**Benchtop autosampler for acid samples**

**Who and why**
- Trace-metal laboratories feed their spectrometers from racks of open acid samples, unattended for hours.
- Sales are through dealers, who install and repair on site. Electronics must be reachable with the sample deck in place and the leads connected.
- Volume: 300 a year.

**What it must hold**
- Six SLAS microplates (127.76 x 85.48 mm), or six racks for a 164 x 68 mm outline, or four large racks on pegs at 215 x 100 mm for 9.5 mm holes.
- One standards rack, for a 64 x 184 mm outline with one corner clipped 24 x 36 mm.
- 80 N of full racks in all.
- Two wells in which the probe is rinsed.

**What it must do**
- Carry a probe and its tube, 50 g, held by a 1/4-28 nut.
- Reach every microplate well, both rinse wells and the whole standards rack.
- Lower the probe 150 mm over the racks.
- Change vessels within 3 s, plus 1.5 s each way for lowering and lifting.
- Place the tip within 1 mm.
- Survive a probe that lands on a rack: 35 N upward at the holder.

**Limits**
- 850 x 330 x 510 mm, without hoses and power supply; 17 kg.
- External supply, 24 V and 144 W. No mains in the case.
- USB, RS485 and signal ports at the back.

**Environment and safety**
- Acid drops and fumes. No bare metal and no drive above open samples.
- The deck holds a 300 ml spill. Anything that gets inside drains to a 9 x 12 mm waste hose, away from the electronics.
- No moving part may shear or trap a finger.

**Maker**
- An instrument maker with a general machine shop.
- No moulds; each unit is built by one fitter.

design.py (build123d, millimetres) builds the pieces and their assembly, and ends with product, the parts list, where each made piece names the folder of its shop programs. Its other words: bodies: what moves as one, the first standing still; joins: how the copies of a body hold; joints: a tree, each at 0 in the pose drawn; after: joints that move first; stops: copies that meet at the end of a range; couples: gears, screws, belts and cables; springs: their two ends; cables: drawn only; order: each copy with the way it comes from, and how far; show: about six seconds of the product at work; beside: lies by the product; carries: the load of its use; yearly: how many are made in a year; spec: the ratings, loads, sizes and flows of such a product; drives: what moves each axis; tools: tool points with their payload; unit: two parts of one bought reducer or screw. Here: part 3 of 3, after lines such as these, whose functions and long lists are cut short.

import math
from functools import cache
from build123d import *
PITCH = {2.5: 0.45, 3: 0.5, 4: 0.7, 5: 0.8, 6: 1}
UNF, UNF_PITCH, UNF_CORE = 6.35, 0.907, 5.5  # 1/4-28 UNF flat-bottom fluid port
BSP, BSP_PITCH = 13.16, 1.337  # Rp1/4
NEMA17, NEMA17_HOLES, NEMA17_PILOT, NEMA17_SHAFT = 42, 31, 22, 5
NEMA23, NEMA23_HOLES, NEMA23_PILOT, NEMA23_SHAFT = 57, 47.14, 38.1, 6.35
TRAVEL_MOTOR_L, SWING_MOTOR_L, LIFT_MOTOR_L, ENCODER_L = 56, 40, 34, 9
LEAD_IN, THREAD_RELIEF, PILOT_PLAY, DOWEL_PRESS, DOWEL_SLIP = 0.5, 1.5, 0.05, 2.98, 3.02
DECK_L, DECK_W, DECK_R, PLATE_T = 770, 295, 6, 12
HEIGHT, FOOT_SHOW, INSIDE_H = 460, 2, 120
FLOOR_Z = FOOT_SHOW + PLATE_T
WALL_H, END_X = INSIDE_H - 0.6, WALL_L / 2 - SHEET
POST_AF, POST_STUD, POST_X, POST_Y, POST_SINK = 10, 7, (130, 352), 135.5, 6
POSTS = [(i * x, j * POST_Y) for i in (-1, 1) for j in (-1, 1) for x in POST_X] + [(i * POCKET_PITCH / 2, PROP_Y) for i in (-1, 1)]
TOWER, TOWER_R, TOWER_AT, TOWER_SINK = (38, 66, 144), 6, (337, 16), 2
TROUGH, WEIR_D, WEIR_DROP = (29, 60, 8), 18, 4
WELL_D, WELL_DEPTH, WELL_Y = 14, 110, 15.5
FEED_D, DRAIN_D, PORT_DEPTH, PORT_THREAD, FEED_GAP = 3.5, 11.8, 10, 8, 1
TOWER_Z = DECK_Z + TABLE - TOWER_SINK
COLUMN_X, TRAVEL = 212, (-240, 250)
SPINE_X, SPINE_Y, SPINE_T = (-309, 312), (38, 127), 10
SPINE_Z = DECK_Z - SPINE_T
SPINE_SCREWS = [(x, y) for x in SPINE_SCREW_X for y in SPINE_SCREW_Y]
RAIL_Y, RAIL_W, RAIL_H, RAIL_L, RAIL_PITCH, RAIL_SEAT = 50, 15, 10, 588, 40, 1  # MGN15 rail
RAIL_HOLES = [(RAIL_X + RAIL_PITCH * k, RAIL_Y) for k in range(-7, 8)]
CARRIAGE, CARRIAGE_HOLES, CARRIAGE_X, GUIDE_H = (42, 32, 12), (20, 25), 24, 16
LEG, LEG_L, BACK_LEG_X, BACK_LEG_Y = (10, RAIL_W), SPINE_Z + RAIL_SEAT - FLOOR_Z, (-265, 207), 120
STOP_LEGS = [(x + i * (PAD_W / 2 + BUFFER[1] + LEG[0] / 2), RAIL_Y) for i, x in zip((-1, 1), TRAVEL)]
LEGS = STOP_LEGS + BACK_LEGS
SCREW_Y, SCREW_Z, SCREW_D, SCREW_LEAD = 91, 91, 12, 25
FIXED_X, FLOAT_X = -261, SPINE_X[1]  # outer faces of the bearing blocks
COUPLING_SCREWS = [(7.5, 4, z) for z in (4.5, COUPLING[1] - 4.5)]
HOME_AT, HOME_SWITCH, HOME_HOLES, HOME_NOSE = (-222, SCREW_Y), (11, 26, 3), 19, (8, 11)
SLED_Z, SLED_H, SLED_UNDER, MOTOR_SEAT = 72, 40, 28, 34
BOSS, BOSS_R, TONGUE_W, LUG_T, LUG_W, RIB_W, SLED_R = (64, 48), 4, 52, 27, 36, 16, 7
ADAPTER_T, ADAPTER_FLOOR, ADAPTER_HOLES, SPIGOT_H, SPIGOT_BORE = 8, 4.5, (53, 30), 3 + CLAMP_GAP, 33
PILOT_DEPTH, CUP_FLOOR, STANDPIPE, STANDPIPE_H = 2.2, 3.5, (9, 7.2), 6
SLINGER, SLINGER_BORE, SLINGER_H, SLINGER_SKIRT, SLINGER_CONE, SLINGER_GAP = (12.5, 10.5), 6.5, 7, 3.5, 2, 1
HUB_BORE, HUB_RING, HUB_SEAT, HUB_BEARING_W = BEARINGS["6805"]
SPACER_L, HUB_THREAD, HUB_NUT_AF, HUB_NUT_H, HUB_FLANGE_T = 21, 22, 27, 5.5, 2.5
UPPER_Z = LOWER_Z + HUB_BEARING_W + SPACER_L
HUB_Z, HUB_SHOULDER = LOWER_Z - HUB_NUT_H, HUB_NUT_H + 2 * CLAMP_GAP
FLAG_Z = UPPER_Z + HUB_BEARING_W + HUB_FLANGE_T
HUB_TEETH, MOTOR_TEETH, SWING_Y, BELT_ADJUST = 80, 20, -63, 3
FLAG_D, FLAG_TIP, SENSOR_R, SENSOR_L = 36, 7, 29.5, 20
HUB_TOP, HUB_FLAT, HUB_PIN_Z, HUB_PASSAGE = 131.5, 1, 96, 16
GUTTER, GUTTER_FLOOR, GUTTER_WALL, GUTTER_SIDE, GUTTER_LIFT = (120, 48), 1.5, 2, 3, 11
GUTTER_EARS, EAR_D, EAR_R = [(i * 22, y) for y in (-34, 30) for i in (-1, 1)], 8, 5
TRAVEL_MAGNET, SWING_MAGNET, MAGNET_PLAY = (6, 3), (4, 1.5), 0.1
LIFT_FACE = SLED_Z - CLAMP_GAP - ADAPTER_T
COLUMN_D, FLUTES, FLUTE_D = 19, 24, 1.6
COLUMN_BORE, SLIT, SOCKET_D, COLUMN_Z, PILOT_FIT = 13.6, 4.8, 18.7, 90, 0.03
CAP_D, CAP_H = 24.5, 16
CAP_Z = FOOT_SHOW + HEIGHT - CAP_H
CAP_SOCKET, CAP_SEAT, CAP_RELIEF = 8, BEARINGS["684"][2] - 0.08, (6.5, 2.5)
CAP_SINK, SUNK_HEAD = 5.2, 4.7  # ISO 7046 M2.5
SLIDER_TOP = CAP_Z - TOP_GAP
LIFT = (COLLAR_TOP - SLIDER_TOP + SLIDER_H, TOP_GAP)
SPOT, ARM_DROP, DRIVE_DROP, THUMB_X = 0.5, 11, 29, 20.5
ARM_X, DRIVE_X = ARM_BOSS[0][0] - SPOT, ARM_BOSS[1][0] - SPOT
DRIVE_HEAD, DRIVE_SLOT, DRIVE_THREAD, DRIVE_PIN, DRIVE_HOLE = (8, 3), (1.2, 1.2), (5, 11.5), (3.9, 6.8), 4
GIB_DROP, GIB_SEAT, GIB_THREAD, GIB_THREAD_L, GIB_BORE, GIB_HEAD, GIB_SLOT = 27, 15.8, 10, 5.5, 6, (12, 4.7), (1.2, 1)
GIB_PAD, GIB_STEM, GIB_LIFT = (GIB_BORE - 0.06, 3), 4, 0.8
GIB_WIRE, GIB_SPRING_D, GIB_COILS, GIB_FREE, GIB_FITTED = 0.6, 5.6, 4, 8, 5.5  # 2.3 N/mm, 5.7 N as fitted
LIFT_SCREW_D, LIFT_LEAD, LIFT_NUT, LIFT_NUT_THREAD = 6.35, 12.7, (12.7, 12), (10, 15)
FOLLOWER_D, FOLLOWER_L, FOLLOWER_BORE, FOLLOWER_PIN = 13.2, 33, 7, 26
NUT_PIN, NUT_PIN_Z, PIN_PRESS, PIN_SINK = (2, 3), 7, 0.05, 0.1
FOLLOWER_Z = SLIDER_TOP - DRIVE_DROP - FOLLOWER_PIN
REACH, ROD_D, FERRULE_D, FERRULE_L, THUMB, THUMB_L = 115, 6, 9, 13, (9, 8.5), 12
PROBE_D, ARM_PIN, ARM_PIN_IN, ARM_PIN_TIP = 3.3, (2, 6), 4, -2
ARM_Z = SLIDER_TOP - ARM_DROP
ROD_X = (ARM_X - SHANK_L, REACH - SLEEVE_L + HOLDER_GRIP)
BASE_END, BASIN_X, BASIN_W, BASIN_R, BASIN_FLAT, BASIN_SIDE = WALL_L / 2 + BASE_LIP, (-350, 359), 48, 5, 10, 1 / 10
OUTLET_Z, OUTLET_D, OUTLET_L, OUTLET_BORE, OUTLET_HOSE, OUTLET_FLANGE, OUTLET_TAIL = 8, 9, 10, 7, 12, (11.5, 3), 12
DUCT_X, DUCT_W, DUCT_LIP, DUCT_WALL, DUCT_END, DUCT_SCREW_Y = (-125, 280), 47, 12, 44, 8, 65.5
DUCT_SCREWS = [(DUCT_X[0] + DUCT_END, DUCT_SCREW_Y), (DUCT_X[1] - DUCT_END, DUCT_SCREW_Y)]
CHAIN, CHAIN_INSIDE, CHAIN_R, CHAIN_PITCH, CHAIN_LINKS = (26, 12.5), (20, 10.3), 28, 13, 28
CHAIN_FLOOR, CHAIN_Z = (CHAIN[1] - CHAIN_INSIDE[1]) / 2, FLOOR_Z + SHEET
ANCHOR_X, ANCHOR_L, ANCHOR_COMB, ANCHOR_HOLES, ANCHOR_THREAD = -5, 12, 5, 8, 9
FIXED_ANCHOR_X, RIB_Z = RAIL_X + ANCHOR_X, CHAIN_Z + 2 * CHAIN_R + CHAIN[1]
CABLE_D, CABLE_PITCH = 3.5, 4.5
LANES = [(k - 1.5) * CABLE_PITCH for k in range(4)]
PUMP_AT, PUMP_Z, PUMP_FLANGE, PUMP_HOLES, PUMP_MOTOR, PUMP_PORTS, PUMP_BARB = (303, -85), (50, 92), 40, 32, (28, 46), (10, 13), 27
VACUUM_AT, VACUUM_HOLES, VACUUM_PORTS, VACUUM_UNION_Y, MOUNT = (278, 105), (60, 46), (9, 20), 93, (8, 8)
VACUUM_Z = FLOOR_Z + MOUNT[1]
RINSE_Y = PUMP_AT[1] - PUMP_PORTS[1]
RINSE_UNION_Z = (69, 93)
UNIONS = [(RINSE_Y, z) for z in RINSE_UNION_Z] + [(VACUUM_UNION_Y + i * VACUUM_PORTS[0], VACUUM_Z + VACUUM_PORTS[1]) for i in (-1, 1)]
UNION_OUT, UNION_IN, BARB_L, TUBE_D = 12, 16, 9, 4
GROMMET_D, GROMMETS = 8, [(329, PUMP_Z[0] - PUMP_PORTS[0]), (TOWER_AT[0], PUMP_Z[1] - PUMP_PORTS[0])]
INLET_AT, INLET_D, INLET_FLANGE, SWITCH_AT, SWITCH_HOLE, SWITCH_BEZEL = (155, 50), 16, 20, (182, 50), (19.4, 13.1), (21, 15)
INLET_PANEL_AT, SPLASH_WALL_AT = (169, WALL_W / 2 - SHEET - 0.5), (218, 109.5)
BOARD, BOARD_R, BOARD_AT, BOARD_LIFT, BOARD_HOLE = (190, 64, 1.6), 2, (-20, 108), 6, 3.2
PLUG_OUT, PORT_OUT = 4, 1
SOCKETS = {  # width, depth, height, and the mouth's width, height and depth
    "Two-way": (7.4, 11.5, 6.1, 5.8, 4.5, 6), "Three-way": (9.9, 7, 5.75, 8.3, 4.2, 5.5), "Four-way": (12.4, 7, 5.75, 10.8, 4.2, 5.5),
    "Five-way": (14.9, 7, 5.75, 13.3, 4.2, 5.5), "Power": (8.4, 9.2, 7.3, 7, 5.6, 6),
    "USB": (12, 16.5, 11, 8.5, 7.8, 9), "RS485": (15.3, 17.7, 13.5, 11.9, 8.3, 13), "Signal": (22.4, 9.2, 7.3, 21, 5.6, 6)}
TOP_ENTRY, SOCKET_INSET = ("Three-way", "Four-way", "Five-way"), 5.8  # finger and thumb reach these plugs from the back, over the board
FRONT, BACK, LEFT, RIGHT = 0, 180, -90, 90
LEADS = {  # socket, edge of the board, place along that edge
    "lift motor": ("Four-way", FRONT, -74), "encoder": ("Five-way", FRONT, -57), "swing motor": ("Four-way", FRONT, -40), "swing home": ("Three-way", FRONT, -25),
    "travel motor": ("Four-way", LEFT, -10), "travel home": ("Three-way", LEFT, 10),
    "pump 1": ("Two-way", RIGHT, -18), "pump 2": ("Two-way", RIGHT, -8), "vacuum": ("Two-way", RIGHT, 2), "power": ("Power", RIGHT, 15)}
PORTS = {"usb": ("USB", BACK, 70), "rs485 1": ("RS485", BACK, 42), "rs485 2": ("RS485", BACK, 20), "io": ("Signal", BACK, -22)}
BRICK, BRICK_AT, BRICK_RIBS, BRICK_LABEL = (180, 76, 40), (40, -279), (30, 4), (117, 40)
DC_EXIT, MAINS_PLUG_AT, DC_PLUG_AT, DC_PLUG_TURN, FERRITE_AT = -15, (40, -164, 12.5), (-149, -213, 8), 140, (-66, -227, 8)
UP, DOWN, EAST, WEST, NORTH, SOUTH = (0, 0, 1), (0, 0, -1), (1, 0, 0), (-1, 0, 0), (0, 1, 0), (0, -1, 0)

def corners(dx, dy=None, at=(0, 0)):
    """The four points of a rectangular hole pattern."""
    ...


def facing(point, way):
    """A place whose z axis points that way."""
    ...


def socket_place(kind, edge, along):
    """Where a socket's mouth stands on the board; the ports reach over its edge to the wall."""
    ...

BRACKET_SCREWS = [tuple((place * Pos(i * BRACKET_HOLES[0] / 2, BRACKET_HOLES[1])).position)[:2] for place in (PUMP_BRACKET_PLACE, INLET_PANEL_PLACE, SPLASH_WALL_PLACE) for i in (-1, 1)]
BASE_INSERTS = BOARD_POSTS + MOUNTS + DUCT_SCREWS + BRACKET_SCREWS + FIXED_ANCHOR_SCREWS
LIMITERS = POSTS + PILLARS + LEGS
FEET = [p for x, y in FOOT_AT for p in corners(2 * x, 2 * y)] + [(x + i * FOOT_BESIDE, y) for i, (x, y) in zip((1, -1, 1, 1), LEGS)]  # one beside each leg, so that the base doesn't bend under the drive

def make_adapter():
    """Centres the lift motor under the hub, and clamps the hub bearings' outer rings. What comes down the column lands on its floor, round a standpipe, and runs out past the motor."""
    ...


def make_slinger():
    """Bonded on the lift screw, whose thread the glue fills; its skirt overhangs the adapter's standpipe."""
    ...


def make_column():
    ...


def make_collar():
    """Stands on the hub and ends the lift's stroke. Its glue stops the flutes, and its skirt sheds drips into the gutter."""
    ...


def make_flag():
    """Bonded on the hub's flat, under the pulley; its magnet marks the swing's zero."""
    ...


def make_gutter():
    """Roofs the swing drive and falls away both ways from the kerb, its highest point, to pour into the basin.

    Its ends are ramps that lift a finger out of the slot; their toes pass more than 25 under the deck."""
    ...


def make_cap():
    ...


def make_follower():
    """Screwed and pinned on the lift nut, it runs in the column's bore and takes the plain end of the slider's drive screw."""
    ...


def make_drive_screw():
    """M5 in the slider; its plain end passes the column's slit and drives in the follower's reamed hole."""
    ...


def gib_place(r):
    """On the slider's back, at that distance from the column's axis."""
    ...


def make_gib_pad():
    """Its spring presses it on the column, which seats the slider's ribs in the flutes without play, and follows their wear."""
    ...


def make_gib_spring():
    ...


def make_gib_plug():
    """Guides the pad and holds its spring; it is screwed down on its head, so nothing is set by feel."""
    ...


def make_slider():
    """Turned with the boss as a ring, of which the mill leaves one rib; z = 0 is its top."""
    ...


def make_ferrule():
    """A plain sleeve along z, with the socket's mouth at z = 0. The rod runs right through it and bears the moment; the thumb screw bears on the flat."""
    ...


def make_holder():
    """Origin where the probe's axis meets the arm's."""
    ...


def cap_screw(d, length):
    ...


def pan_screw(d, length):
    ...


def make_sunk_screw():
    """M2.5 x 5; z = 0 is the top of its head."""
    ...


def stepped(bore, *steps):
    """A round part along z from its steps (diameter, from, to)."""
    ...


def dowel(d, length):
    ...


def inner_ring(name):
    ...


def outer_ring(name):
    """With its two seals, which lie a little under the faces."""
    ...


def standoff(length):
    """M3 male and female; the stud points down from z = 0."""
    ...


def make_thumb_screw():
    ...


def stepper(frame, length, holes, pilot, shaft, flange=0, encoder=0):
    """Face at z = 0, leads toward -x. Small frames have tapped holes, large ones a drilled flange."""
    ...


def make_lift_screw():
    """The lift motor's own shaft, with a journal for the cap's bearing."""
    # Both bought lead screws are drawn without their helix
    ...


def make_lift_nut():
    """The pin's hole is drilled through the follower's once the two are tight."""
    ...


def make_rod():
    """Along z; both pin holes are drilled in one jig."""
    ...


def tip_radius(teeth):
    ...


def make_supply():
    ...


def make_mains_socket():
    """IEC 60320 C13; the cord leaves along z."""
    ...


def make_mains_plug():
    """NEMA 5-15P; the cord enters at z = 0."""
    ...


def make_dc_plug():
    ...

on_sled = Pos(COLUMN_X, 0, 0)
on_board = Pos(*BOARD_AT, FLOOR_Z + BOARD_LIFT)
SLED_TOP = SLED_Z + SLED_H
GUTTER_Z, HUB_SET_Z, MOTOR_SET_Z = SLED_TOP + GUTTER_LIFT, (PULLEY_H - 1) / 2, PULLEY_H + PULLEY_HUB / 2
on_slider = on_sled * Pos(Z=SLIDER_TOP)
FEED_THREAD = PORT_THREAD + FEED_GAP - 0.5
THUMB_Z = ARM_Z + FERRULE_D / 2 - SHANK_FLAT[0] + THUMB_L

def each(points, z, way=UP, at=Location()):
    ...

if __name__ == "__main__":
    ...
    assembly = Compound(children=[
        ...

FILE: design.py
        on_sled * Pos(Z=FLAG_Z) * make_flag(),  # Home flag-1
        on_sled * Pos(0, -SENSOR_R, FLAG_Z) * stepped(0, (SWING_MAGNET[0], 0, SWING_MAGNET[1])),  # Swing magnet-1
        *[p * standoff(GUTTER_LIFT) for p in each(GUTTER_EARS, SLED_TOP, at=on_sled)],  # Gutter standoff
        on_sled * Pos(Z=GUTTER_Z) * make_gutter(),  # Gutter-1
        *[p * pan_screw(3, 8) for p in each(GUTTER_EARS, GUTTER_Z + GUTTER_WALL, at=on_sled)],  # Gutter screw
        on_sled * Pos(Z=HUB_TOP) * make_collar(),  # Collar-1
        on_sled * Pos(Z=COLUMN_Z) * make_column(),  # Column-1
        on_sled * facing((0, COLUMN_BORE / 2 + 2 * PIN_SINK, HUB_PIN_Z), NORTH) * dowel(3, 5),  # Hub pin-1
        on_sled * Pos(Z=CAP_Z) * make_cap(),  # Cap-1
        on_sled * facing((0, (CAP_D - CAP_SINK + SUNK_HEAD) / 2, CAP_Z + CAP_SOCKET / 2), NORTH) * make_sunk_screw(),  # Cap screw-1
        on_sled * Pos(Z=CAP_Z + CAP_SOCKET) * outer_ring("684"),  # Cap bearing outer-1
        on_sled * Pos(Z=CAP_Z + CAP_SOCKET) * inner_ring("684"),  # Cap bearing inner-1
        on_sled * Pos(Z=LIFT_FACE) * make_adapter(),  # Motor adapter-1
        *[p * cap_screw(4, 16) for p in each(corners(*ADAPTER_HOLES), LIFT_FACE, DOWN, on_sled)],  # Adapter screw
        on_sled * Pos(Z=LIFT_FACE) * stepper(NEMA17, LIFT_MOTOR_L, NEMA17_HOLES, NEMA17_PILOT, LIFT_SCREW_D, encoder=ENCODER_L),  # Lift motor-1
        *[p * cap_screw(3, 8) for p in each(corners(NEMA17_HOLES), LIFT_FACE + ADAPTER_FLOOR, at=on_sled)],  # Lift motor screw
        on_sled * Pos(Z=LIFT_FACE) * make_lift_screw(),  # Lift screw-1
        on_sled * Pos(Z=LIFT_FACE + CUP_FLOOR + STANDPIPE_H + SLINGER_GAP) * make_slinger(),  # Slinger-1
        on_sled * Pos(Z=FOLLOWER_Z) * make_lift_nut(),  # Lift nut-1
        on_sled * Pos(Z=FOLLOWER_Z) * make_follower(),  # Follower-1
        on_sled * facing((PIN_SINK - FOLLOWER_D / 2, 0, FOLLOWER_Z + NUT_PIN_Z), EAST) * dowel(*NUT_PIN),  # Nut pin-1
        on_slider * make_slider(),  # Slider-1
        on_sled * facing((DRIVE_X, 0, SLIDER_TOP - DRIVE_DROP), EAST) * make_drive_screw(),  # Drive screw-1
        on_slider * gib_place(COLUMN_D / 2) * make_gib_pad(),  # Gib pad-1

        on_slider * gib_place(COLUMN_D / 2 + GIB_PAD[1]) * make_gib_spring(),  # Gib spring-1
        on_slider * gib_place(GIB_SEAT) * make_gib_plug(),  # Gib plug-1
        on_sled * facing((ARM_X, 0, ARM_Z), EAST) * make_ferrule(),  # Ferrule-1
        on_sled * Pos(THUMB_X, 0, THUMB_Z) * make_thumb_screw(),  # Thumb screw-1
        on_sled * facing((ROD_X[0], 0, ARM_Z), EAST) * make_rod(),  # Arm rod-1
        *[on_sled * facing((x, ARM_PIN_TIP, ARM_Z), NORTH) * dowel(*ARM_PIN) for x in (ROD_X[0] + ARM_PIN_IN, ROD_X[1] - ARM_PIN_IN)],  # Arm pin
        on_sled * Pos(REACH, 0, ARM_Z) * make_holder(),  # Probe holder-1
        Pos(*BRICK_AT) * make_supply(),  # Supply-1
        facing((BRICK_AT[0] - BRICK[0] / 2, BRICK_AT[1], BRICK[2] / 2), WEST) * make_mains_socket(),  # Mains connector-1
        facing(MAINS_PLUG_AT, EAST) * make_mains_plug(),  # Mains plug-1
        Pos(DC_PLUG_AT) * Rot(Z=DC_PLUG_TURN) * Rot(Y=90) * make_dc_plug(),  # DC plug-1
        facing(FERRITE_AT, EAST) * stepped(5.2, (2 * FERRITE_AT[2], 0, 26)),  # Ferrite-1
    ])


# ---------------------------------------------------------------- cables and hoses

def laid(body, radius, *points):
    """Straights between corners, joined by bends of that radius."""
    points = [Vector(p) for p in points]
    ways = [(b - a).normalized() for a, b in zip(points, points[1:])]
    spots = [(points[0], ways[0])]
    for corner, before, after in zip(points[1:], ways, ways[1:]):
        half = math.radians(before.get_angle(after)) / 2
        reach, middle = radius * math.tan(half), corner + (after - before).normalized() * radius * (1 / math.cos(half) - 1)
        spots += [(corner - before * reach, before), *[(middle, (before + after).normalized())] * (half > 0.4), (corner + after * reach, after)]
    spots.append((points[-1], ways[-1]))
    return [[body, [round(v, 2) for v in p], [round(v, 3) for v in way]] for k, (p, way) in enumerate(spots) if not k or (p - spots[k - 1][0]).length > 0.5]


def plug_end(lead, out=0, side=0):
    return (on_board * socket_place(*LEADS[lead]) * Pos(side, -PLUG_OUT - out, SOCKETS[LEADS[lead][0]][2] / 2)).position


def cable(d, finish, *runs):
    return {"d": d, "finish": finish, "through": [spot for run in runs for spot in run]}


def fixed(d, finish, *points):
    return cable(d, finish, laid("frame", 3.3 * d, *points))


def chain_loop(y):
    # The loop's place follows from the chain's length; it is drawn riding with the sled
    loop = (CHAIN_LINKS * CHAIN_PITCH - math.pi * CHAIN_R + FIXED_ANCHOR_X + COLUMN_X + ANCHOR_X) / 2
    return [["sled", [round(loop + CHAIN_R * math.sin(t), 2), y, round(CHAIN_LOW + CHAIN_R * (1 - math.cos(t)), 2)], [round(math.cos(t), 3), 0, round(math.sin(t), 3)]] for t in [k * math.pi / 4 for k in range(5)]]


def chain_side(side):
    y = RAIL_Y + side * (CHAIN[0] + CHAIN_INSIDE[0]) / 4
    return cable((CHAIN[0] - CHAIN_INSIDE[0]) / 2, "black plastic", [["frame", [FIXED_ANCHOR_X, y, CHAIN_LOW], EAST]], chain_loop(y), [["sled", [COLUMN_X + ANCHOR_X, y, CHAIN_HIGH], WEST]])


def flexing(lead, lane, *tail):
    """From the board through the energy chain to a part of the sled; tail is measured from the column."""
    y, end, r = RAIL_Y + LANES[lane], plug_end(lead), 3.2 * CABLE_D
    arch = plug_end(lead, r + 1)
    still = laid("frame", r, end, arch, (end.X, y, arch.Z), (end.X, y, CHAIN_LOW), (FIXED_ANCHOR_X, y, CHAIN_LOW))
    leave, turn = ANCHOR_X - ANCHOR_L - ANCHOR_COMB - 2 * lane, -BOSS[0] / 2 - 6 - 4 * lane
    moving = [(ANCHOR_X, y, CHAIN_HIGH), (leave, y, CHAIN_HIGH), (turn, y + turn - leave, CHAIN_HIGH), (turn, *tail[0][1:]), *tail]
    return cable(CABLE_D, "grey rubber", still, chain_loop(y), laid("sled", r, *[(COLUMN_X + x, y, z) for x, y, z in moving]))


def over_edge(lead):
    """From the floor up over the board's left edge, and down into the plug."""
    top = plug_end(lead, 14)
    return [(top.X - 55, top.Y, LEAD_Z), top - (25, 0, 0), top, plug_end(lead)]


def pump_lead(lead, z, lane):
    x, y, low, end = PUMP_AT[0], PUMP_AT[1] + PUMP_MOTOR[1], FLOOR_Z + 2 + 3 * lane, plug_end(lead)
    past, back = STOP_LEGS[1][0] - LEG[0], RAIL_Y + DUCT_W / 2 + 2
    return fixed(2.5, "black rubber", (x, y, z), (x, y + 14 + 6 * lane, z), (past, y + 14 + 6 * lane, low), (past, back, low), (end.X + 60, back, low), plug_end(lead, 16), end)


CHAIN_LOW, CHAIN_HIGH = CHAIN_Z + CHAIN[1] / 2, RIB_Z - CHAIN[1] / 2
LEAD_X = -NEMA17 / 2 - 3
PORT_X, FEED_Z = PUMP_AT[0] + PUMP_BARB, TOWER_Z - FEED_GAP - UNION_OUT - 3
INSIDE_X, OUTSIDE_X = END_X - UNION_IN, END_X + UNION_OUT
INLET_END, SWITCH_END = INLET_PANEL_AT[1] - 18, INLET_PANEL_AT[1] - 17
TRAVEL_LEAD = Vector(SPINE_X[0] - TRAVEL_MOTOR_L + 6, SCREW_Y, SCREW_Z - NEMA23 / 2 - 3)
DC_START = Vector(BRICK_AT[0] + BRICK[0] / 2 + 24, BRICK_AT[1] + DC_EXIT, BRICK[2] / 2)
DC_WAY = Vector(1, 0, 0).rotate(Axis.Z, DC_PLUG_TURN)
WRAP = Vector(OUTSIDE_X + 21, RINSE_Y, sum(RINSE_UNION_Z) / 2)
HOME_LEAD_Y, LEAD_Z = POST_Y, FLOOR_Z + 2.5
OUTLET_END = BASE_END + OUTLET_FLANGE[1] + OUTLET_TAIL

# Rails: 24 V 6 A from the supply's plug, through inlet, rocker switch and the board's 4 A fuse (2.5 A with everything running); 5 V 0.5 A from the board's converter.
# The switch cuts all drives; the robot has no stop button, brake or fan. No mains enters the case, so it has no earth wire.
#   travel motor 0.88 A: driver U3, "travel motor" lead       travel home switch 5 V: controller input, "travel home" lead
#   swing motor 1.2 A: driver U4, energy chain, lane 3        swing home switch 5 V: controller input, energy chain, lane 4
#   lift motor 0.5 A: driver U5, energy chain, lane 1         lift encoder 5 V: controller inputs, energy chain, lane 2
#   rinse pumps 24 V 0.25 A each: Q1 and Q2 behind 0.5 A resettable fuses, "pump" leads
#   vacuum pump 24 V 0.5 A, 2.5 A at start: Q3 behind a 0.75 A resettable fuse, "vacuum" lead
CABLES = [
    # The bought energy chain, clipped between its two anchors; its links are drawn as two round side cords
    chain_side(-1),
    chain_side(1),
    # In it, four chain cables roll at eight diameters' radius
    flexing("lift motor", 0, (LEAD_X, 0, LIFT_FACE - LIFT_MOTOR_L + 6)),
    flexing("encoder", 1, (-19, 0, LIFT_FACE - LIFT_MOTOR_L - ENCODER_L / 2 + 1)),
    flexing("swing motor", 2, (LEAD_X, SWING_Y, SLED_Z + MOTOR_SEAT - SWING_MOTOR_L + 6)),
    flexing("swing home", 3, (0, -SENSOR_R, CHAIN_HIGH + 1), (0, -SENSOR_R, FLAG_Z - 1 - SENSOR_L)),
    fixed(4, "grey rubber", TRAVEL_LEAD, (TRAVEL_LEAD.X, TRAVEL_LEAD.Y, LEAD_Z), *over_edge("travel motor")),
    fixed(2.5, "grey rubber", (HOME_AT[0], HOME_AT[1] + HOME_SWITCH[1] / 2, SPINE_Z - 1.6), (HOME_AT[0], HOME_LEAD_Y, SPINE_Z - 1.6),
          (HOME_AT[0], HOME_LEAD_Y, LEAD_Z), *over_edge("travel home")),
    pump_lead("pump 1", PUMP_Z[0], 0),
    pump_lead("pump 2", PUMP_Z[1], 1),
    fixed(2.5, "black rubber", (VACUUM_AT[0] - 50, VACUUM_AT[1], VACUUM_Z + VACUUM_PORTS[1]), (VACUUM_AT[0] - 72, VACUUM_AT[1], VACUUM_Z + VACUUM_PORTS[1]), plug_end("vacuum", 100), plug_end("vacuum")),
    fixed(2, "red plastic", (INLET_AT[0] + 3, INLET_END, INLET_AT[1]), (INLET_AT[0] + 3, INLET_END - 10, INLET_AT[1]), (SWITCH_AT[0] - 3.5, INLET_END - 10, SWITCH_AT[1]), (SWITCH_AT[0] - 3.5, SWITCH_END, SWITCH_AT[1])),
    fixed(2, "red plastic", (SWITCH_AT[0] + 3.5, SWITCH_END, SWITCH_AT[1]), (SWITCH_AT[0] + 3.5, SWITCH_END - 16, SWITCH_AT[1]), (135, 110, 34), plug_end("power", 20, -1.75), plug_end("power", 0, -1.75)),
    fixed(2, "black plastic", (INLET_AT[0] - 3, INLET_END, INLET_AT[1]), (INLET_AT[0] - 3, INLET_END - 10, INLET_AT[1]), (125, 114, 40), plug_end("power", 20, 1.75), plug_end("power", 0, 1.75)),
    # Rinse: bottles, unions, pumps, wells, drain. Both pumps draw at the upper barb and deliver at the lower
    *[cable(TUBE_D, "#f2f2ee plastic", [["frame", (INSIDE_X, *union), WEST], ["frame", (PORT_X, RINSE_Y, z + PUMP_PORTS[0]), WEST]]) for union, z in zip(UNIONS, PUMP_Z)],
    fixed(TUBE_D, "#f2f2ee plastic", (PORT_X, RINSE_Y, GROMMETS[1][1]), (PORT_X + 17, RINSE_Y, GROMMETS[1][1]), (GROMMETS[1][0], -45, GROMMETS[1][1]),
          (TOWER_AT[0], TOWER_AT[1] - WELL_Y, GROMMETS[1][1]), (TOWER_AT[0], TOWER_AT[1] - WELL_Y, FEED_Z)),
    fixed(TUBE_D, "#f2f2ee plastic", (PORT_X, RINSE_Y, GROMMETS[0][1]), (PORT_X + 20, RINSE_Y, GROMMETS[0][1]), (GROMMETS[0][0], -45, GROMMETS[0][1]), (GROMMETS[0][0], TOWER_AT[1] + WELL_Y, GROMMETS[0][1]),
          (TOWER_AT[0], TOWER_AT[1] + WELL_Y, 100), (TOWER_AT[0], TOWER_AT[1] + WELL_Y, FEED_Z)),
    *[cable(TUBE_D, "#f2f2ee plastic", [["frame", (OUTSIDE_X, y, z), EAST], ["frame", tuple(WRAP + (0, 0, 2 * i)), EAST]]) for i, (y, z) in zip((-1, 1), UNIONS)],
    # Both rinse lines go on to their bottles in one spiral wrap, which is drawn as a hose
    fixed(9, "#f2f2ee plastic", WRAP - (8, 0, 0), WRAP + (20, 0, 3), (433, -20, 101), (431, 90, 90), (400, 200, 4.5), (380, 260, 4.5)),
    fixed(9, "#f2f2ee plastic", (*TOWER_AT, TOWER_Z - 21), (*TOWER_AT, FLOOR_Z + 6), (400, TOWER_AT[1], FLOOR_Z + 6), (395, 140, 4.5), (370, 260, 4.5)),
    # The basin's hose to waste
    fixed(OUTLET_HOSE, "#f2f2ee plastic", (OUTLET_END, 0, OUTLET_Z), (426, 0, OUTLET_HOSE / 2), (426, 140, OUTLET_HOSE / 2), (446, 260, OUTLET_HOSE / 2)),
    # Vacuum: the thin line from the valve, pushed into a sleeve on its union; the pump; and the hose to waste
    cable(2, "white plastic", laid("frame", 32, (OUTSIDE_X + 8, *UNIONS[2]), (418, *UNIONS[2]), (432, 36, 17), (484, 6, 1), (560, 20, 1))),
    fixed(TUBE_D, "#f2f2ee plastic", (OUTSIDE_X, *UNIONS[2]), (OUTSIDE_X + 10, *UNIONS[2])),
    *[cable(TUBE_D, "#f2f2ee plastic", [["frame", (VACUUM_AT[0] + 40 + BARB_L, y - VACUUM_UNION_Y + VACUUM_AT[1], z), EAST], ["frame", (INSIDE_X, y, z), EAST]]) for y, z in UNIONS[2:]],
    fixed(TUBE_D, "#f2f2ee plastic", (OUTSIDE_X, *UNIONS[3]), (405, *UNIONS[3]), (420, 200, 2), (400, 260, 2)),
    fixed(6, "black rubber", (BRICK_AT[0] - BRICK[0] / 2 - 54, BRICK_AT[1], BRICK[2] / 2), (-134, -276, 20), (-128, -200, 28), (38, -170, 58), (36, -208, 30), (-120, -228, 14), (-130, -184, 12),
          (28, -166, 44), (30, -206, 16), (-112, -226, 24), (-116, -184, 24), (-10, -164, 12.5), MAINS_PLUG_AT),
    fixed(5, "black rubber", DC_START, DC_START + (32, 0, 0), (182, -226, 16), (100, -216, 22), (24, -228, 8), (26, -190, 8), (172, -184, 6), (170, -220, 6), (110, -212, 26), (44, -230, 24), (46, -192, 10), (110, -190, 12), (160, -170, 44), (152, -206, 14),
          (60, -230, 6), Vector(FERRITE_AT) + (40, 0, 0), Vector(FERRITE_AT) - (40, 0, 0), Vector(DC_PLUG_AT) - DC_WAY * 14, DC_PLUG_AT),
]


# ---------------------------------------------------------------- product

def copies(name, count, first=1):
    return [f"{name}-{k}" for k in range(first, first + count)]


def one(*names):
    return [f"{name}-1" for name in names]


def made(folder, material, finish, **more):
    return {"folder": folder, "material": material, "finish": finish, **more}


def unit(name, material, finish, grams, *threads):
    return {"bought": name, "material": material, "finish": finish, "grams": grams} | ({"threads": list(threads)} if threads else {})


def thread(male, d, start, end, pitch=None):
    return {"male": male, "d": d, "pitch": pitch or PITCH[d], "from": start, "to": end}


def along_z(male, d, z0, z1, pitch=None, at=(0, 0)):
    return thread(male, d, (*at, z0), (*at, z1), pitch)


def put(names, way=None, travel=30, **more):
    return {"put": names} | ({"from": way, "travel": travel} if way else {}) | more


def group(name, *steps):
    return {"group": name, "steps": list(steps)}


def bearing(name, k=1):
    return [f"{name} bearing outer-{k}", f"{name} bearing inner-{k}"]


def pairs(first, second, how):
    return [[a, second if isinstance(second, str) else second[k], how] for k, a in enumerate(first)]


def connector(lead, part):
    kind = (LEADS | PORTS)[lead][0]
    return f"{kind} {part}-{[name for name, spot in (LEADS | PORTS).items() if spot[0] == kind].index(lead) + 1}"


STAINLESS, ALUMINIUM, ACETAL, PPS = "stainless steel 304", "aluminium 6061-T6", "acetal (POM)", "PPS-GF40"
BLACK, IVORY, PAINT, ANODISED = "#26262a plastic", "#f3f3ea plastic", "#18181b paint", "black anodised aluminium"
TRAVEL_MOTOR, SWING_MOTOR = "stepper motor NEMA 23 x 56, 24 V 2 A, 0.78 N m running", "stepper motor NEMA 17 x 40, 24 V 1.2 A, 0.42 N m"
LIFT_UNIT = "lead screw stepper motor NEMA 17 x 34, 24 V 1.2 A, 0.3 N m, 6.35 x 12.7 lead, with nut and encoder"
TRAVEL_SET, GUIDE = "lead screw 12 x 25 with preloaded polymer nut", f"linear guide MGN15, {RAIL_L} long, two carriages"
MOTOR_HOLES = [along_z(False, 3, 0, -5, at=p) for p in corners(NEMA17_HOLES)]
SOCKET_NAMES = {"Two-way": "JST XH 2", "Three-way": "JST XH 3", "Four-way": "JST XH 4", "Five-way": "JST XH 5", "Power": "MC 3.5 two-pole 8 A", "USB": "USB-B", "RS485": "RJ45", "Signal": "MC 3.5 six-pole"}
STANDARD = {
    "ISO4762 M5x16": ["Post screw", "Pillar screw"], "ISO7045 M4x20": ["Tower screw"], "ISO4762 M4x16": ["Spine screw", "Travel nut screw", "Adapter screw"], "ISO4762 M4x12": ["Block screw", "Leg screw", "Travel motor screw"],
    "ISO4762 M3x12": ["Rail screw", "Carriage screw", "Bearing cap screw", "Coupling screw"], "ISO4762 M3x8": ["Lift motor screw"], "ISO4762 M3x6": ["Board screw"],
    "ISO7045 M3x6": ["Cover screw", "Panel screw", "Bracket screw", "Mount screw", "Pump screw"], "ISO7045 M3x8": ["Anchor screw", "Gutter screw", "Home switch screw"], "ISO4017 M3x10": ["Swing motor screw"],
    "ISO4026 M4x10": ["Hub set screw"], "ISO4026 M3x5": ["Motor set screw"], "ISO4035 M6": ["Union nut"], "ISO4035 M8x1": ["Bearing nut"], "ISO4035 M5x0.5": ["Switch nut"],
    "INSERT M5x8": ["Post insert"], "INSERT M4x6": ["Spine insert"], "INSERT M3x6": ["Base insert"], "CLINCH M3": ["Cover nut", "Pump nut"],
    "ISO2338 3x16": ["Block dowel"], "ISO2338 3x5": ["Hub pin"], "ISO2338 2x3": ["Nut pin"], "DIN6799 6": ["E-clip"], "MAGNET 6x3": ["Travel magnet"], "MAGNET 4x1.5": ["Swing magnet"], "SWITCH rocker": ["Power switch"],
    "BEARING 608": ["Screw bearing outer", "Screw bearing inner"], "BEARING 6805": ["Hub bearing outer", "Hub bearing inner"], "BEARING 684": ["Cap bearing outer", "Cap bearing inner"]}
DECK_INSERTS = copies("Post insert", len(POSTS)) + copies("Spine insert", len(SPINE_SCREWS))
ALL_SOCKETS, ALL_PLUGS = [connector(lead, "socket") for lead in LEADS | PORTS], [connector(lead, "plug") for lead in LEADS]


def plugs(edge):
    return [connector(lead, "plug") for lead, spot in LEADS.items() if spot[1] == edge]


def visit(x, angle, dip, seconds):
    """Move to a vessel, dip, and lift out again."""
    return [{"move": {"travel": x - COLUMN_X, "swing": angle}, "seconds": seconds}, {"move": {"lift": -dip}, "seconds": dip / 150}, {"move": {"lift": 0}, "seconds": dip / 150}]


product = {
    "name": "Four-rack benchtop autosampler",
    "yearly": 300,
    "pieces": {
        "Deck": made("deck", "PP", IVORY),
        "Base": made("base", "PP", IVORY),
        "Basin barb": made("basin_barb", "PP", IVORY),
        "Front cover": made("front_cover", "steel DC01", PAINT),
        "Back cover": made("back_cover", "steel DC01", PAINT),
        "End panel": made("end_panel", "steel DC01", PAINT),
        "Pillar": made("pillar", ALUMINIUM, "aluminium"),
        "Post": made("post", ALUMINIUM, "aluminium"),
        "Rinse tower": made("rinse_tower", "PP", "#ecebe6 plastic"),
        "Cable trough": made("cable_trough", "aluminium 5052-H32", "aluminium"),
        "Inlet panel": made("inlet_panel", "steel DC01", PAINT),
        "Splash wall": made("splash_wall", "steel DC01", PAINT),
        "Pump bracket": made("pump_bracket", "structural steel S355", PAINT),
        "Control board": made("control_board", "FR4", "green plastic"),
        "Spine": made("spine", ALUMINIUM, ANODISED),
        "Leg": made("leg", ALUMINIUM, "aluminium"),
        "Bearing block": made("bearing_block", ALUMINIUM, "aluminium"),
        "Bearing cap": made("bearing_cap", "aluminium 5052-H32", "aluminium"),
        "Motor plate": made("motor_plate", ALUMINIUM, "aluminium"),
        "Sled": made("sled", ALUMINIUM, "aluminium"),
        "Motor adapter": made("motor_adapter", ALUMINIUM, "aluminium"),
        "Slinger": made("slinger", "PVC", BLACK),
        "Hub": made("hub", "stainless steel 303", "stainless steel", threads=[along_z(True, HUB_THREAD, 0, HUB_SHOULDER - THREAD_RELIEF, 1)]),
        "Hub nut": made("hub_nut", "brass C360", "brass", threads=[along_z(False, HUB_THREAD, 0, HUB_NUT_H, 1)]),
        "Inner spacer": made("inner_spacer", ALUMINIUM, "aluminium"),
        "Outer spacer": made("outer_spacer", ALUMINIUM, "aluminium"),
        "Column": made("column", "aluminium 6063-T6", ANODISED),
        "Collar": made("collar", "PVC", BLACK),
        "Gutter": made("gutter", "PP", BLACK),
        "Home flag": made("home_flag", "aluminium 5052-H32", "aluminium"),
        "Cap": made("cap", ACETAL, BLACK),
        "Follower": made("follower", ACETAL, BLACK),
        "Slider": made("slider", ACETAL, BLACK, threads=[thread(False, GIB_THREAD, (0, GIB_SEAT, -GIB_DROP), (0, COLUMN_D / 2, -GIB_DROP), 1),
                                                         thread(False, DRIVE_THREAD[0], (DRIVE_X, 0, -DRIVE_DROP), (COLUMN_D / 2, 0, -DRIVE_DROP))]),
        "Drive screw": made("drive_screw", "stainless steel 316", "#26262a paint", threads=[along_z(True, DRIVE_THREAD[0], -DRIVE_THREAD[1], -THREAD_RELIEF)]),  # black PTFE
        "Gib pad": made("gib_pad", ACETAL, BLACK),
        "Gib spring": made("gib_spring", STAINLESS, "stainless steel"),
        "Gib plug": made("gib_plug", ACETAL, BLACK, threads=[along_z(True, GIB_THREAD, -GIB_THREAD_L, -THREAD_RELIEF, 1)]),
        "Ferrule": made("ferrule", PPS, BLACK),
        "Probe holder": made("probe_holder", "PVC", BLACK),
        **{name: {"bought": size} | ({"finish": "stainless steel"} if size.startswith("ISO") else {}) for size, names in STANDARD.items() for name in names},
        # What swings over the open samples shows no bare metal and bears their acids
        "Thumb screw": unit(f"knurled thumb screw M3x{THUMB_L}, PPS", PPS, BLACK, 1, along_z(True, 3, 0, -THUMB_L)),
        "Cap screw": unit("countersunk screw M2.5x5, PPS", PPS, BLACK, 0.1, along_z(True, 2.5, -1.1, -5)),
        "Arm pin": unit("dowel pin 2 x 6, PPS", PPS, BLACK, 0.03),
        "Arm rod": unit("pultruded carbon fibre rod 6", "carbon fibre", "#303034 plastic", 4),
        "Travel motor": unit(TRAVEL_MOTOR, "steel", "blackened steel", 520),
        "Travel motor shaft": unit(TRAVEL_MOTOR, "steel", "steel", 180),
        "Swing motor": unit(SWING_MOTOR, "steel", "blackened steel", 220, *MOTOR_HOLES),
        "Swing motor shaft": unit(SWING_MOTOR, "steel", "steel", 60),
        "Lift motor": unit(LIFT_UNIT, "steel", "blackened steel", 200, *MOTOR_HOLES),
        "Lift screw": unit(LIFT_UNIT, STAINLESS, "stainless steel", 120),
        "Lift nut": unit(LIFT_UNIT, ACETAL, "white plastic", 2, along_z(True, LIFT_NUT_THREAD[0], 0, LIFT_NUT_THREAD[1], 1)),
        "Travel screw": unit(TRAVEL_SET, STAINLESS, "stainless steel", 430, along_z(True, 8, -5.5, 0.5, 1)),
        "Travel nut": unit(TRAVEL_SET, ACETAL, "#d9c98f plastic", 28),
        "Coupling": unit("clamping beam coupling 25 x 30, bores 6.35", ALUMINIUM, "aluminium", 32, *[thread(False, 3, (x, -0.4, z), (x, -9, z)) for x, _, z in COUPLING_SCREWS]),
        "Rail": unit(GUIDE, "stainless steel 420", "stainless steel", 623),
        "Carriage": unit(GUIDE, "stainless steel 420", "stainless steel", 59, *[along_z(False, 3, GUIDE_H, GUIDE_H - 4, at=p) for p in corners(*CARRIAGE_HOLES)]),
        "Hub pulley": unit("timing pulley 2GT, 80 teeth, bore 25, without hub or flanges", ALUMINIUM, "aluminium", 32, thread(False, 4, (0, tip_radius(HUB_TEETH), HUB_SET_Z), (0, HUB_BORE / 2, HUB_SET_Z))),
        "Motor pulley": unit("timing pulley 2GT, 20 teeth, bore 5", ALUMINIUM, "aluminium", 6, thread(False, 3, (0, 8, MOTOR_SET_Z), (0, NEMA17_SHAFT / 2, MOTOR_SET_Z))),
        "Swing belt": unit("timing belt 232-2GT-6", "rubber", "black rubber", 2),
        "Buffer": unit("rubber buffer 15 x 10 with M4 stud, 55 Shore A", "rubber", "black rubber", 5, along_z(True, 4, 0, -8)),
        "Chain anchor": unit(f"end bracket with tie comb, of an energy chain {CHAIN_INSIDE[0]} x {CHAIN_INSIDE[1]} inside, R{CHAIN_R}, {CHAIN_LINKS} links of {CHAIN_PITCH}", "PA6-GF30", "black plastic", 2),
        "Compression limiter": unit("flanged compression limiter M5, 8 x 6", STAINLESS, "stainless steel", 2),
        "Foot": unit("rubber foot 20 x 6 with M4 stud", "rubber", "black rubber", 5, along_z(True, 4, 0, 8)),
        "Rubber mount": unit("rubber mount 8 x 8, M3 male and female", "rubber", "black rubber", 2, along_z(True, 3, 0, -5), along_z(False, 3, MOUNT[1], MOUNT[1] - 5)),
        "Grommet": unit("grommet for an 8 mm hole", "rubber", "black rubber", 1),
        "Board standoff": unit("hexagon standoff M3x6, male and female", STAINLESS, "stainless steel", 1, along_z(True, 3, 0, -5), along_z(False, 3, BOARD_LIFT, 1)),
        "Gutter standoff": unit(f"hexagon standoff M3x{GUTTER_LIFT}, male and female", STAINLESS, "stainless steel", 2, along_z(True, 3, 0, -5), along_z(False, 3, GUTTER_LIFT, GUTTER_LIFT - 8)),
        "Travel home switch": unit("Hall sensor 5 V, flange mount", "PA6", "black plastic", 3),
        "Swing home switch": unit(f"Hall sensor 5 V, M5 x 0.5 barrel, {SENSOR_L} long", STAINLESS, "stainless steel", 3, along_z(True, 5, 0, -SENSOR_L, 0.5)),
        "Rinse pump": unit("peristaltic pump 24 V 6 W", "PA6", "#3f6fb0 plastic", 160),
        "Vacuum pump": unit("self-priming diaphragm pump for liquid and air, 24 V 12 W, PTFE diaphragm", "PPS-GF40", "dark grey plastic", 340),
        "Bulkhead union": unit("bulkhead hose union M6 for 4 mm tube", "PP", "white plastic", 1, along_z(True, 6, 0, BARB_L - UNION_IN)),
        "Feed barb": unit("hose barb 1/4-28, bottom sealing, for 4 mm tube", "PP", "white plastic", 1, along_z(True, UNF, 0, -FEED_THREAD, UNF_PITCH)),
        "Drain barb": unit("hose barb R1/4 for 9 mm hose", "PP", "white plastic", 3, along_z(True, BSP, 0, -9, BSP_PITCH)),  # its taper is drawn straight
        "Power inlet": unit("panel socket, four-pin power DIN 24 V 7.5 A", "PBT-GF30", "black plastic", 9, along_z(True, INLET_D, 0, -10, 1)),
        "Inlet nut": unit("panel nut M16x1", "brass", "chrome", 3, along_z(False, INLET_D, 0, 3, 1)),
        **{f"{kind} socket": unit(f"board socket {name}" + ", top entry" * (kind in TOP_ENTRY), "PA6", "steel" if kind in ("USB", "RS485") else "white plastic", 2) for kind, name in SOCKET_NAMES.items()},
        **{f"{kind} plug": unit(f"cable plug {SOCKET_NAMES[kind]}", "PA6", "white plastic", 1) for kind, _, _ in LEADS.values()},
        "Supply": unit("desktop power supply, 100-240 V to 24 V 6 A", "PC", "#2c2c30 plastic", 720),
        "Mains connector": unit("cord connector IEC 60320 C13", "PVC", "#2c2c30 plastic", 25),
        "Mains plug": unit("mains plug NEMA 5-15P", "PVC", "#2c2c30 plastic", 30),
        "DC plug": unit("cord plug, four-pin power DIN 24 V 7.5 A", "PVC", "#2c2c30 plastic", 15),
        "Ferrite": unit("cable ferrite 16 x 26", "ferrite", "#2c2c30 plastic", 18),
    },
    "bodies": {
        "frame": one("Base"),
        "travel screw": one("Travel screw", "Bearing nut", "E-clip", "Coupling", "Travel motor shaft") + copies("Screw bearing inner", 3) + copies("Coupling screw", 2),
        "sled": one("Sled", "Travel nut", "Travel magnet", "Outer spacer", "Swing motor", "Swing belt", "Swing home switch", "Switch nut", "Motor adapter", "Lift motor", "Gutter")
        + copies("Carriage", 2) + copies("Carriage screw", 8) + copies("Travel nut screw", 4) + copies("Hub bearing outer", 2) + copies("Swing motor screw", 4) + copies("Adapter screw", 4)
        + copies("Lift motor screw", 4) + copies("Gutter standoff", 4) + copies("Gutter screw", 4) + ["Chain anchor-2"] + copies("Anchor screw", 2, 3),
        "swing rotor": one("Swing motor shaft", "Motor pulley", "Motor set screw"),
        "column": one("Column", "Hub", "Hub nut", "Hub pin", "Inner spacer", "Hub pulley", "Hub set screw", "Home flag", "Swing magnet", "Collar", "Cap", "Cap screw", "Cap bearing outer") + copies("Hub bearing inner", 2),
        "lift screw": one("Lift screw", "Slinger", "Cap bearing inner"),
        "slider": one("Slider", "Drive screw", "Gib plug", "Gib spring", "Follower", "Lift nut", "Nut pin", "Ferrule", "Thumb screw", "Arm rod", "Probe holder") + copies("Arm pin", 2),
        "gib": one("Gib pad"),
    },
    # Steel screws, set screws and nuts on the drives and the pumps go in with thread locker; only their threads are listed
    "joins": [
        # The knurled inserts are melted in, and the clinch nuts are swaged in
        *pairs(DECK_INSERTS, "Deck-1", "press"), *pairs(copies("Base insert", len(BASE_INSERTS)) + copies("Compression limiter", len(LIMITERS)), "Base-1", "press"),
        *pairs(copies("Cover nut", 4), "End panel-1", "press"), *pairs(copies("Pump nut", 4), "Pump bracket-1", "press"),
        # Plugs hold by their own detents and contact springs
        *pairs(ALL_PLUGS, ALL_SOCKETS, "press"), ["Mains connector-1", "Supply-1", "press"],
        *pairs(ALL_SOCKETS, "Control board-1", "solder"), ["Power switch-1", "Inlet panel-1", "snap"], ["Basin barb-1", "Base-1", "weld"],
        ["Coupling-1", "Travel screw-1", "clamp"], ["Coupling-1", "Travel motor shaft-1", "clamp"],
        *pairs(copies("Block dowel", 6), "Spine-1", "press"), ["Hub pin-1", "Hub-1", "press"], ["Nut pin-1", "Follower-1", "press"], ["Cap bearing outer-1", "Cap-1", "press"],
        ["Travel magnet-1", "Sled-1", "glue"], ["Swing magnet-1", "Home flag-1", "glue"], ["Column-1", "Hub-1", "glue"], ["Home flag-1", "Hub-1", "glue"],
        ["Slinger-1", "Lift screw-1", "glue"], ["Collar-1", "Column-1", "glue"], ["Arm rod-1", "Ferrule-1", "glue"], ["Probe holder-1", "Arm rod-1", "glue"], *pairs(copies("Arm pin", 2), "Arm rod-1", "glue"),
    ],
    "joints": [
        {"name": "travel", "type": "slide", "on": "frame", "moves": "sled", "at": [COLUMN_X, RAIL_Y, SPINE_Z - 6], "axis": EAST, "range": [x - COLUMN_X for x in TRAVEL]},
        {"name": "swing", "type": "hinge", "on": "sled", "moves": "column", "at": [COLUMN_X, 0, UPPER_Z], "axis": UP, "range": [-180, 180]},
        {"name": "lift", "type": "slide", "on": "column", "moves": "slider", "at": [COLUMN_X, 0, ARM_Z], "axis": UP, "range": LIFT, "after": {"swing": -90}},  # over the rinse tower the stroke is shorter
        {"name": "travel screw", "type": "hinge", "on": "frame", "moves": "travel screw", "at": [FIXED_X, SCREW_Y, SCREW_Z], "axis": EAST},
        {"name": "swing rotor", "type": "hinge", "on": "sled", "moves": "swing rotor", "at": [COLUMN_X, SWING_Y, SLED_Z + MOTOR_SEAT], "axis": UP},
        {"name": "lift screw", "type": "hinge", "on": "column", "moves": "lift screw", "at": [COLUMN_X, 0, CAP_Z + CAP_SOCKET], "axis": UP},  # it also runs in its motor on the sled
        {"name": "gib", "type": "slide", "on": "slider", "moves": "gib", "at": [COLUMN_X, GIB_SEAT - GIB_THREAD_L + 1, SLIDER_TOP - GIB_DROP], "axis": NORTH, "range": [0, GIB_LIFT]},
    ],
    "stops": [
        {"joint": "travel", "at": TRAVEL[0] - COLUMN_X, "between": ["Sled-1", "Buffer-1"]},
        {"joint": "travel", "at": TRAVEL[1] - COLUMN_X, "between": ["Sled-1", "Buffer-2"]},
        {"joint": "lift", "at": LIFT[0], "between": one("Slider", "Collar")},
        {"joint": "lift", "at": LIFT[1], "between": one("Slider", "Cap")},
        {"joint": "gib", "at": 0, "between": one("Gib pad", "Column")},
        {"joint": "gib", "at": GIB_LIFT, "between": one("Gib pad", "Gib plug")},
    ],
    "springs": [{"copy": "Gib spring-1", **{end: [body, [COLUMN_X, COLUMN_D / 2 + GIB_PAD[1] + out, SLIDER_TOP - GIB_DROP]] for end, body, out in (("from", "gib", 0), ("to", "slider", GIB_FITTED))}}],
    "couples": [
        {"follows": "travel screw", "drive": "travel", "ratio": -360 / SCREW_LEAD, "between": one("Travel screw", "Travel nut"), "unit": True},
        {"follows": "swing rotor", "drive": "swing", "between": one("Motor pulley", "Hub pulley"), "belt": "Swing belt-1"},
        {"follows": "lift screw", "drive": "lift", "ratio": -360 / LIFT_LEAD, "between": one("Lift screw", "Lift nut"), "unit": True},
    ],
    "drives": [
        {"joint": "travel", "by": one("Travel motor", "Travel motor shaft"), "rated": 50, "peak": 70, "speed": 250},
        {"joint": "swing", "by": one("Swing motor", "Swing motor shaft"), "rated": 0.8, "peak": 1.5, "speed": 180},
        {"joint": "lift", "by": one("Lift motor", "Lift screw"), "rated": 15, "peak": 35, "speed": 150, "with": "swing"},
    ],
    "tools": [{"on": "Probe holder-1", "at": [COLUMN_X + REACH, 0, ARM_Z], "payload_kg": 0.05}],
    "cables": CABLES,
    "order": [
        group("column", put(one("Hub")), put(one("Column"), UP, 50), put(one("Hub pin"), NORTH, 10)),
        group("lift motor", put(one("Lift motor", "Lift screw")), put(one("Motor adapter"), UP, 410), put(copies("Lift motor screw", 4), UP, 15), put(one("Slinger"), UP, 400),
              put(one("Lift nut"), UP, 90), put(one("Follower"), UP, 80), put(one("Nut pin"), WEST, 10)),
        group("flag", put(one("Home flag")), put(one("Swing magnet"), DOWN, 10)),

        group("sled", put(one("Sled")), put(one("Travel magnet"), UP, 10), put(bearing("Hub", 2), DOWN, 45), put(one("Outer spacer"), DOWN, 40), put(one("Inner spacer"), DOWN, 40),
              put(bearing("Hub", 1), DOWN, 15), put(["@column"], UP, 55), put(one("Hub nut"), DOWN, 15), put(["@lift motor"], DOWN, 400), put(copies("Adapter screw", 4), DOWN, 60),
              put(one("Swing motor", "Swing motor shaft"), DOWN, 70), put(copies("Swing motor screw", 4), UP, 20), put(one("Swing home switch"), DOWN, 70), put(one("Switch nut"), DOWN, 40),
              put(["@flag"], UP, 350), put(one("Hub pulley"), UP, 350), put(one("Hub set screw"), NORTH, 15), put(one("Motor pulley"), UP, 25), put(one("Motor set screw"), SOUTH, 15),
              put(one("Swing belt"), in_place="wound"),  # an endless belt, dropped over the column and tensioned by its motor
              put(copies("Gutter standoff", 4), UP, 15), put(one("Gutter"), UP, 360), put(copies("Gutter screw", 4), UP, 15), put(one("Collar"), UP, 335)),
        group("drive", put(one("Spine")), put(one("Rail"), DOWN), put(copies("Rail screw", len(RAIL_HOLES)), DOWN), put(["Carriage-1"], EAST, 155), put(["Carriage-2"], EAST, 105),
              put(one("Travel home switch"), DOWN), put(copies("Home switch screw", 2), DOWN), put(["@sled"], path=[[0, 0, -4], [0, -160, 0]]), put(copies("Carriage screw", 8), DOWN, 100),
              put(["Chain anchor-2"], DOWN, 70), put(copies("Anchor screw", 2, 3), DOWN, 70),
              put(one("Travel screw", "Travel nut"), EAST, 600), put(copies("Travel nut screw", 4), EAST, 100), put(["Bearing block-1"], WEST, 80), put(["Bearing block-2"], EAST, 40),
              put(bearing("Screw", 1), WEST, 70), put(bearing("Screw", 2), WEST, 70), put(one("Bearing nut"), WEST, 60), put(one("Bearing cap"), WEST, 60), put(copies("Bearing cap screw", 4), WEST, 70),
              put(bearing("Screw", 3), EAST, 20), put(one("E-clip"), SOUTH, 15), put(one("Coupling"), WEST, 50), put(one("Motor plate"), WEST, 20),
              put(copies("Block dowel", 6), UP, 20), put(copies("Block screw", 6), UP, 20), put(one("Travel motor", "Travel motor shaft"), WEST, 30), put(copies("Travel motor screw", 4), WEST, 70),
              put(copies("Coupling screw", 2), DOWN), put(copies("Leg", 4), DOWN, 10), put(copies("Leg screw", 4), UP, 20), put(["Buffer-1"], EAST, 15), put(["Buffer-2"], WEST, 15)),
        group("tower", put(one("Rinse tower")), put(one("Drain barb"), DOWN, 15), put(copies("Feed barb", 2), DOWN, 15)),
        group("top", put(one("Deck")), put(DECK_INSERTS, DOWN, 15), put(["@drive"], DOWN, 340), put(copies("Spine screw", 8), DOWN, 120),
              put(["@tower"], UP, 40), put(copies("Tower screw", 2), DOWN, 40), put(copies("Post", len(POSTS)), DOWN, 20)),
        group("end panel", put(one("End panel")), put(copies("Cover nut", 4), WEST, 10), put(copies("Grommet", 2), SOUTH, 10), put(copies("Bulkhead union", 4), EAST, 25), put(copies("Union nut", 4), WEST, 20)),
        group("splash wall", put(one("Splash wall")), put(["Grommet-3"], EAST, 10)),
        group("board", put(one("Control board")), put(ALL_SOCKETS, UP, 10)),
        group("pumps", put(one("Pump bracket")), put(copies("Pump nut", 4), NORTH, 10)),
        put(one("Base")), put(copies("Base insert", len(BASE_INSERTS)), UP, 10), put(copies("Compression limiter", len(LIMITERS)) + copies("Foot", len(FEET)), DOWN, 15), put(one("Basin barb"), EAST, 15),
        put(one("Cable trough"), UP), put(["@pumps"], UP), put(["@splash wall"], UP), put(one("Inlet panel"), UP), put(copies("Bracket screw", len(DUCT_SCREWS + BRACKET_SCREWS)), UP, 50),
        put(one("Power inlet"), NORTH, 25), put(one("Inlet nut"), SOUTH, 25), put(one("Power switch"), NORTH, 25), put(["Chain anchor-1"], UP, 45), put(copies("Anchor screw", 2), UP, 45),
        put(copies("Rinse pump", 2), SOUTH, 55), put(copies("Pump screw", 4), SOUTH), put(copies("Rubber mount", 4), UP, 10), put(one("Vacuum pump"), UP), put(copies("Mount screw", 4), UP, 45),
        put(copies("Board standoff", 6), UP, 10), put(["@board"], UP, 40), put(copies("Board screw", 6), UP, 20),
        put(plugs(RIGHT), EAST, 15),
        put(copies("Pillar", 4), UP, 10), put(copies("Pillar screw", 4), DOWN, 25), put(["@end panel"], EAST, 70), put(copies("Panel screw", 4), EAST, 15),
        put(["@top"], UP, 130), put(copies("Post screw", len(POSTS + LEGS)), DOWN, 25),
        put(plugs(FRONT), path=[[0, 0, 20], [0, 90, 0]]), put(plugs(LEFT), path=[[0, 0, 20], [0, 90, 0]]),  # through the open back, once the energy chain is clipped to its anchors
        put(one("Front cover"), SOUTH, 150), put(one("Back cover"), NORTH, 150), put(copies("Cover screw", 4), EAST, 15), put(copies("Cover screw", 4, 5), WEST, 15),
        group("cap", put(one("Cap")), put(bearing("Cap"), DOWN, 20)),
        group("arm", put(one("Ferrule")), put(one("Arm rod"), EAST, 20), put(one("Probe holder"), EAST, 30), put(copies("Arm pin", 2), NORTH, 10)),
        group("gib", put(one("Gib plug")), put(one("Gib spring"), SOUTH, 12), put(one("Gib pad"), SOUTH, 12)),
        put(one("Slider"), UP, 95), put(one("Drive screw"), EAST, 25), put(["@gib"], NORTH, 15), put(["@cap"], UP, 20), put(one("Cap screw"), NORTH, 10),
        put(["@arm"], EAST, 20), put(one("Thumb screw"), UP, 25),
        put(one("Supply"), UP, 50), put(one("Mains connector"), WEST, 25), put(one("Mains plug", "DC plug", "Ferrite"), UP, 60),
    ],
    "show": visit(-120, -135, 160, 1.4) + [{"move": {"travel": TOWER_AT[0] - REACH - COLUMN_X, "swing": 0}, "seconds": 1.4}, {"move": {"lift": -120}, "seconds": 0.8}, {"move": {"lift": 0}, "seconds": 0.8}],
    "beside": one("Supply", "Mains connector", "Mains plug", "DC plug", "Ferrite"),
    "carries": [{"on": ["Deck-1"], "newtons": 80}],  # four full racks
    "spec": {
        "grams": 14970, "size": [DECK_L, None, HEIGHT], "volts": 24, "watts": 144,
        "loads": [{"on": "Probe holder-1", "newtons": 35, "way": UP}],  # the lift stalls with the probe on a rack
        "flows": [*[{"of": "water", "bar": 0.5, "in": [TOWER_AT[0], y, FEED_Z + 1], "out": [TOWER_AT[0], y, TOWER_Z + TOWER[2] - WEIR_DROP - 1], "bore": 1.5} for y in (TOWER_AT[1] - WELL_Y, TOWER_AT[1] + WELL_Y)],
                  {"of": "water", "bar": 0, "in": [*TOWER_AT, TOWER_Z + TOWER[2] - TROUGH[2] - 1], "out": [*TOWER_AT, TOWER_Z - 20], "bore": 3.5},
                  {"of": "water", "bar": 0, "in": [BASIN_X[0] + BASIN_R, 0, FLOOR_Z + 2], "out": [OUTLET_END - 1, 0, OUTLET_Z], "bore": 6}],
    },
}
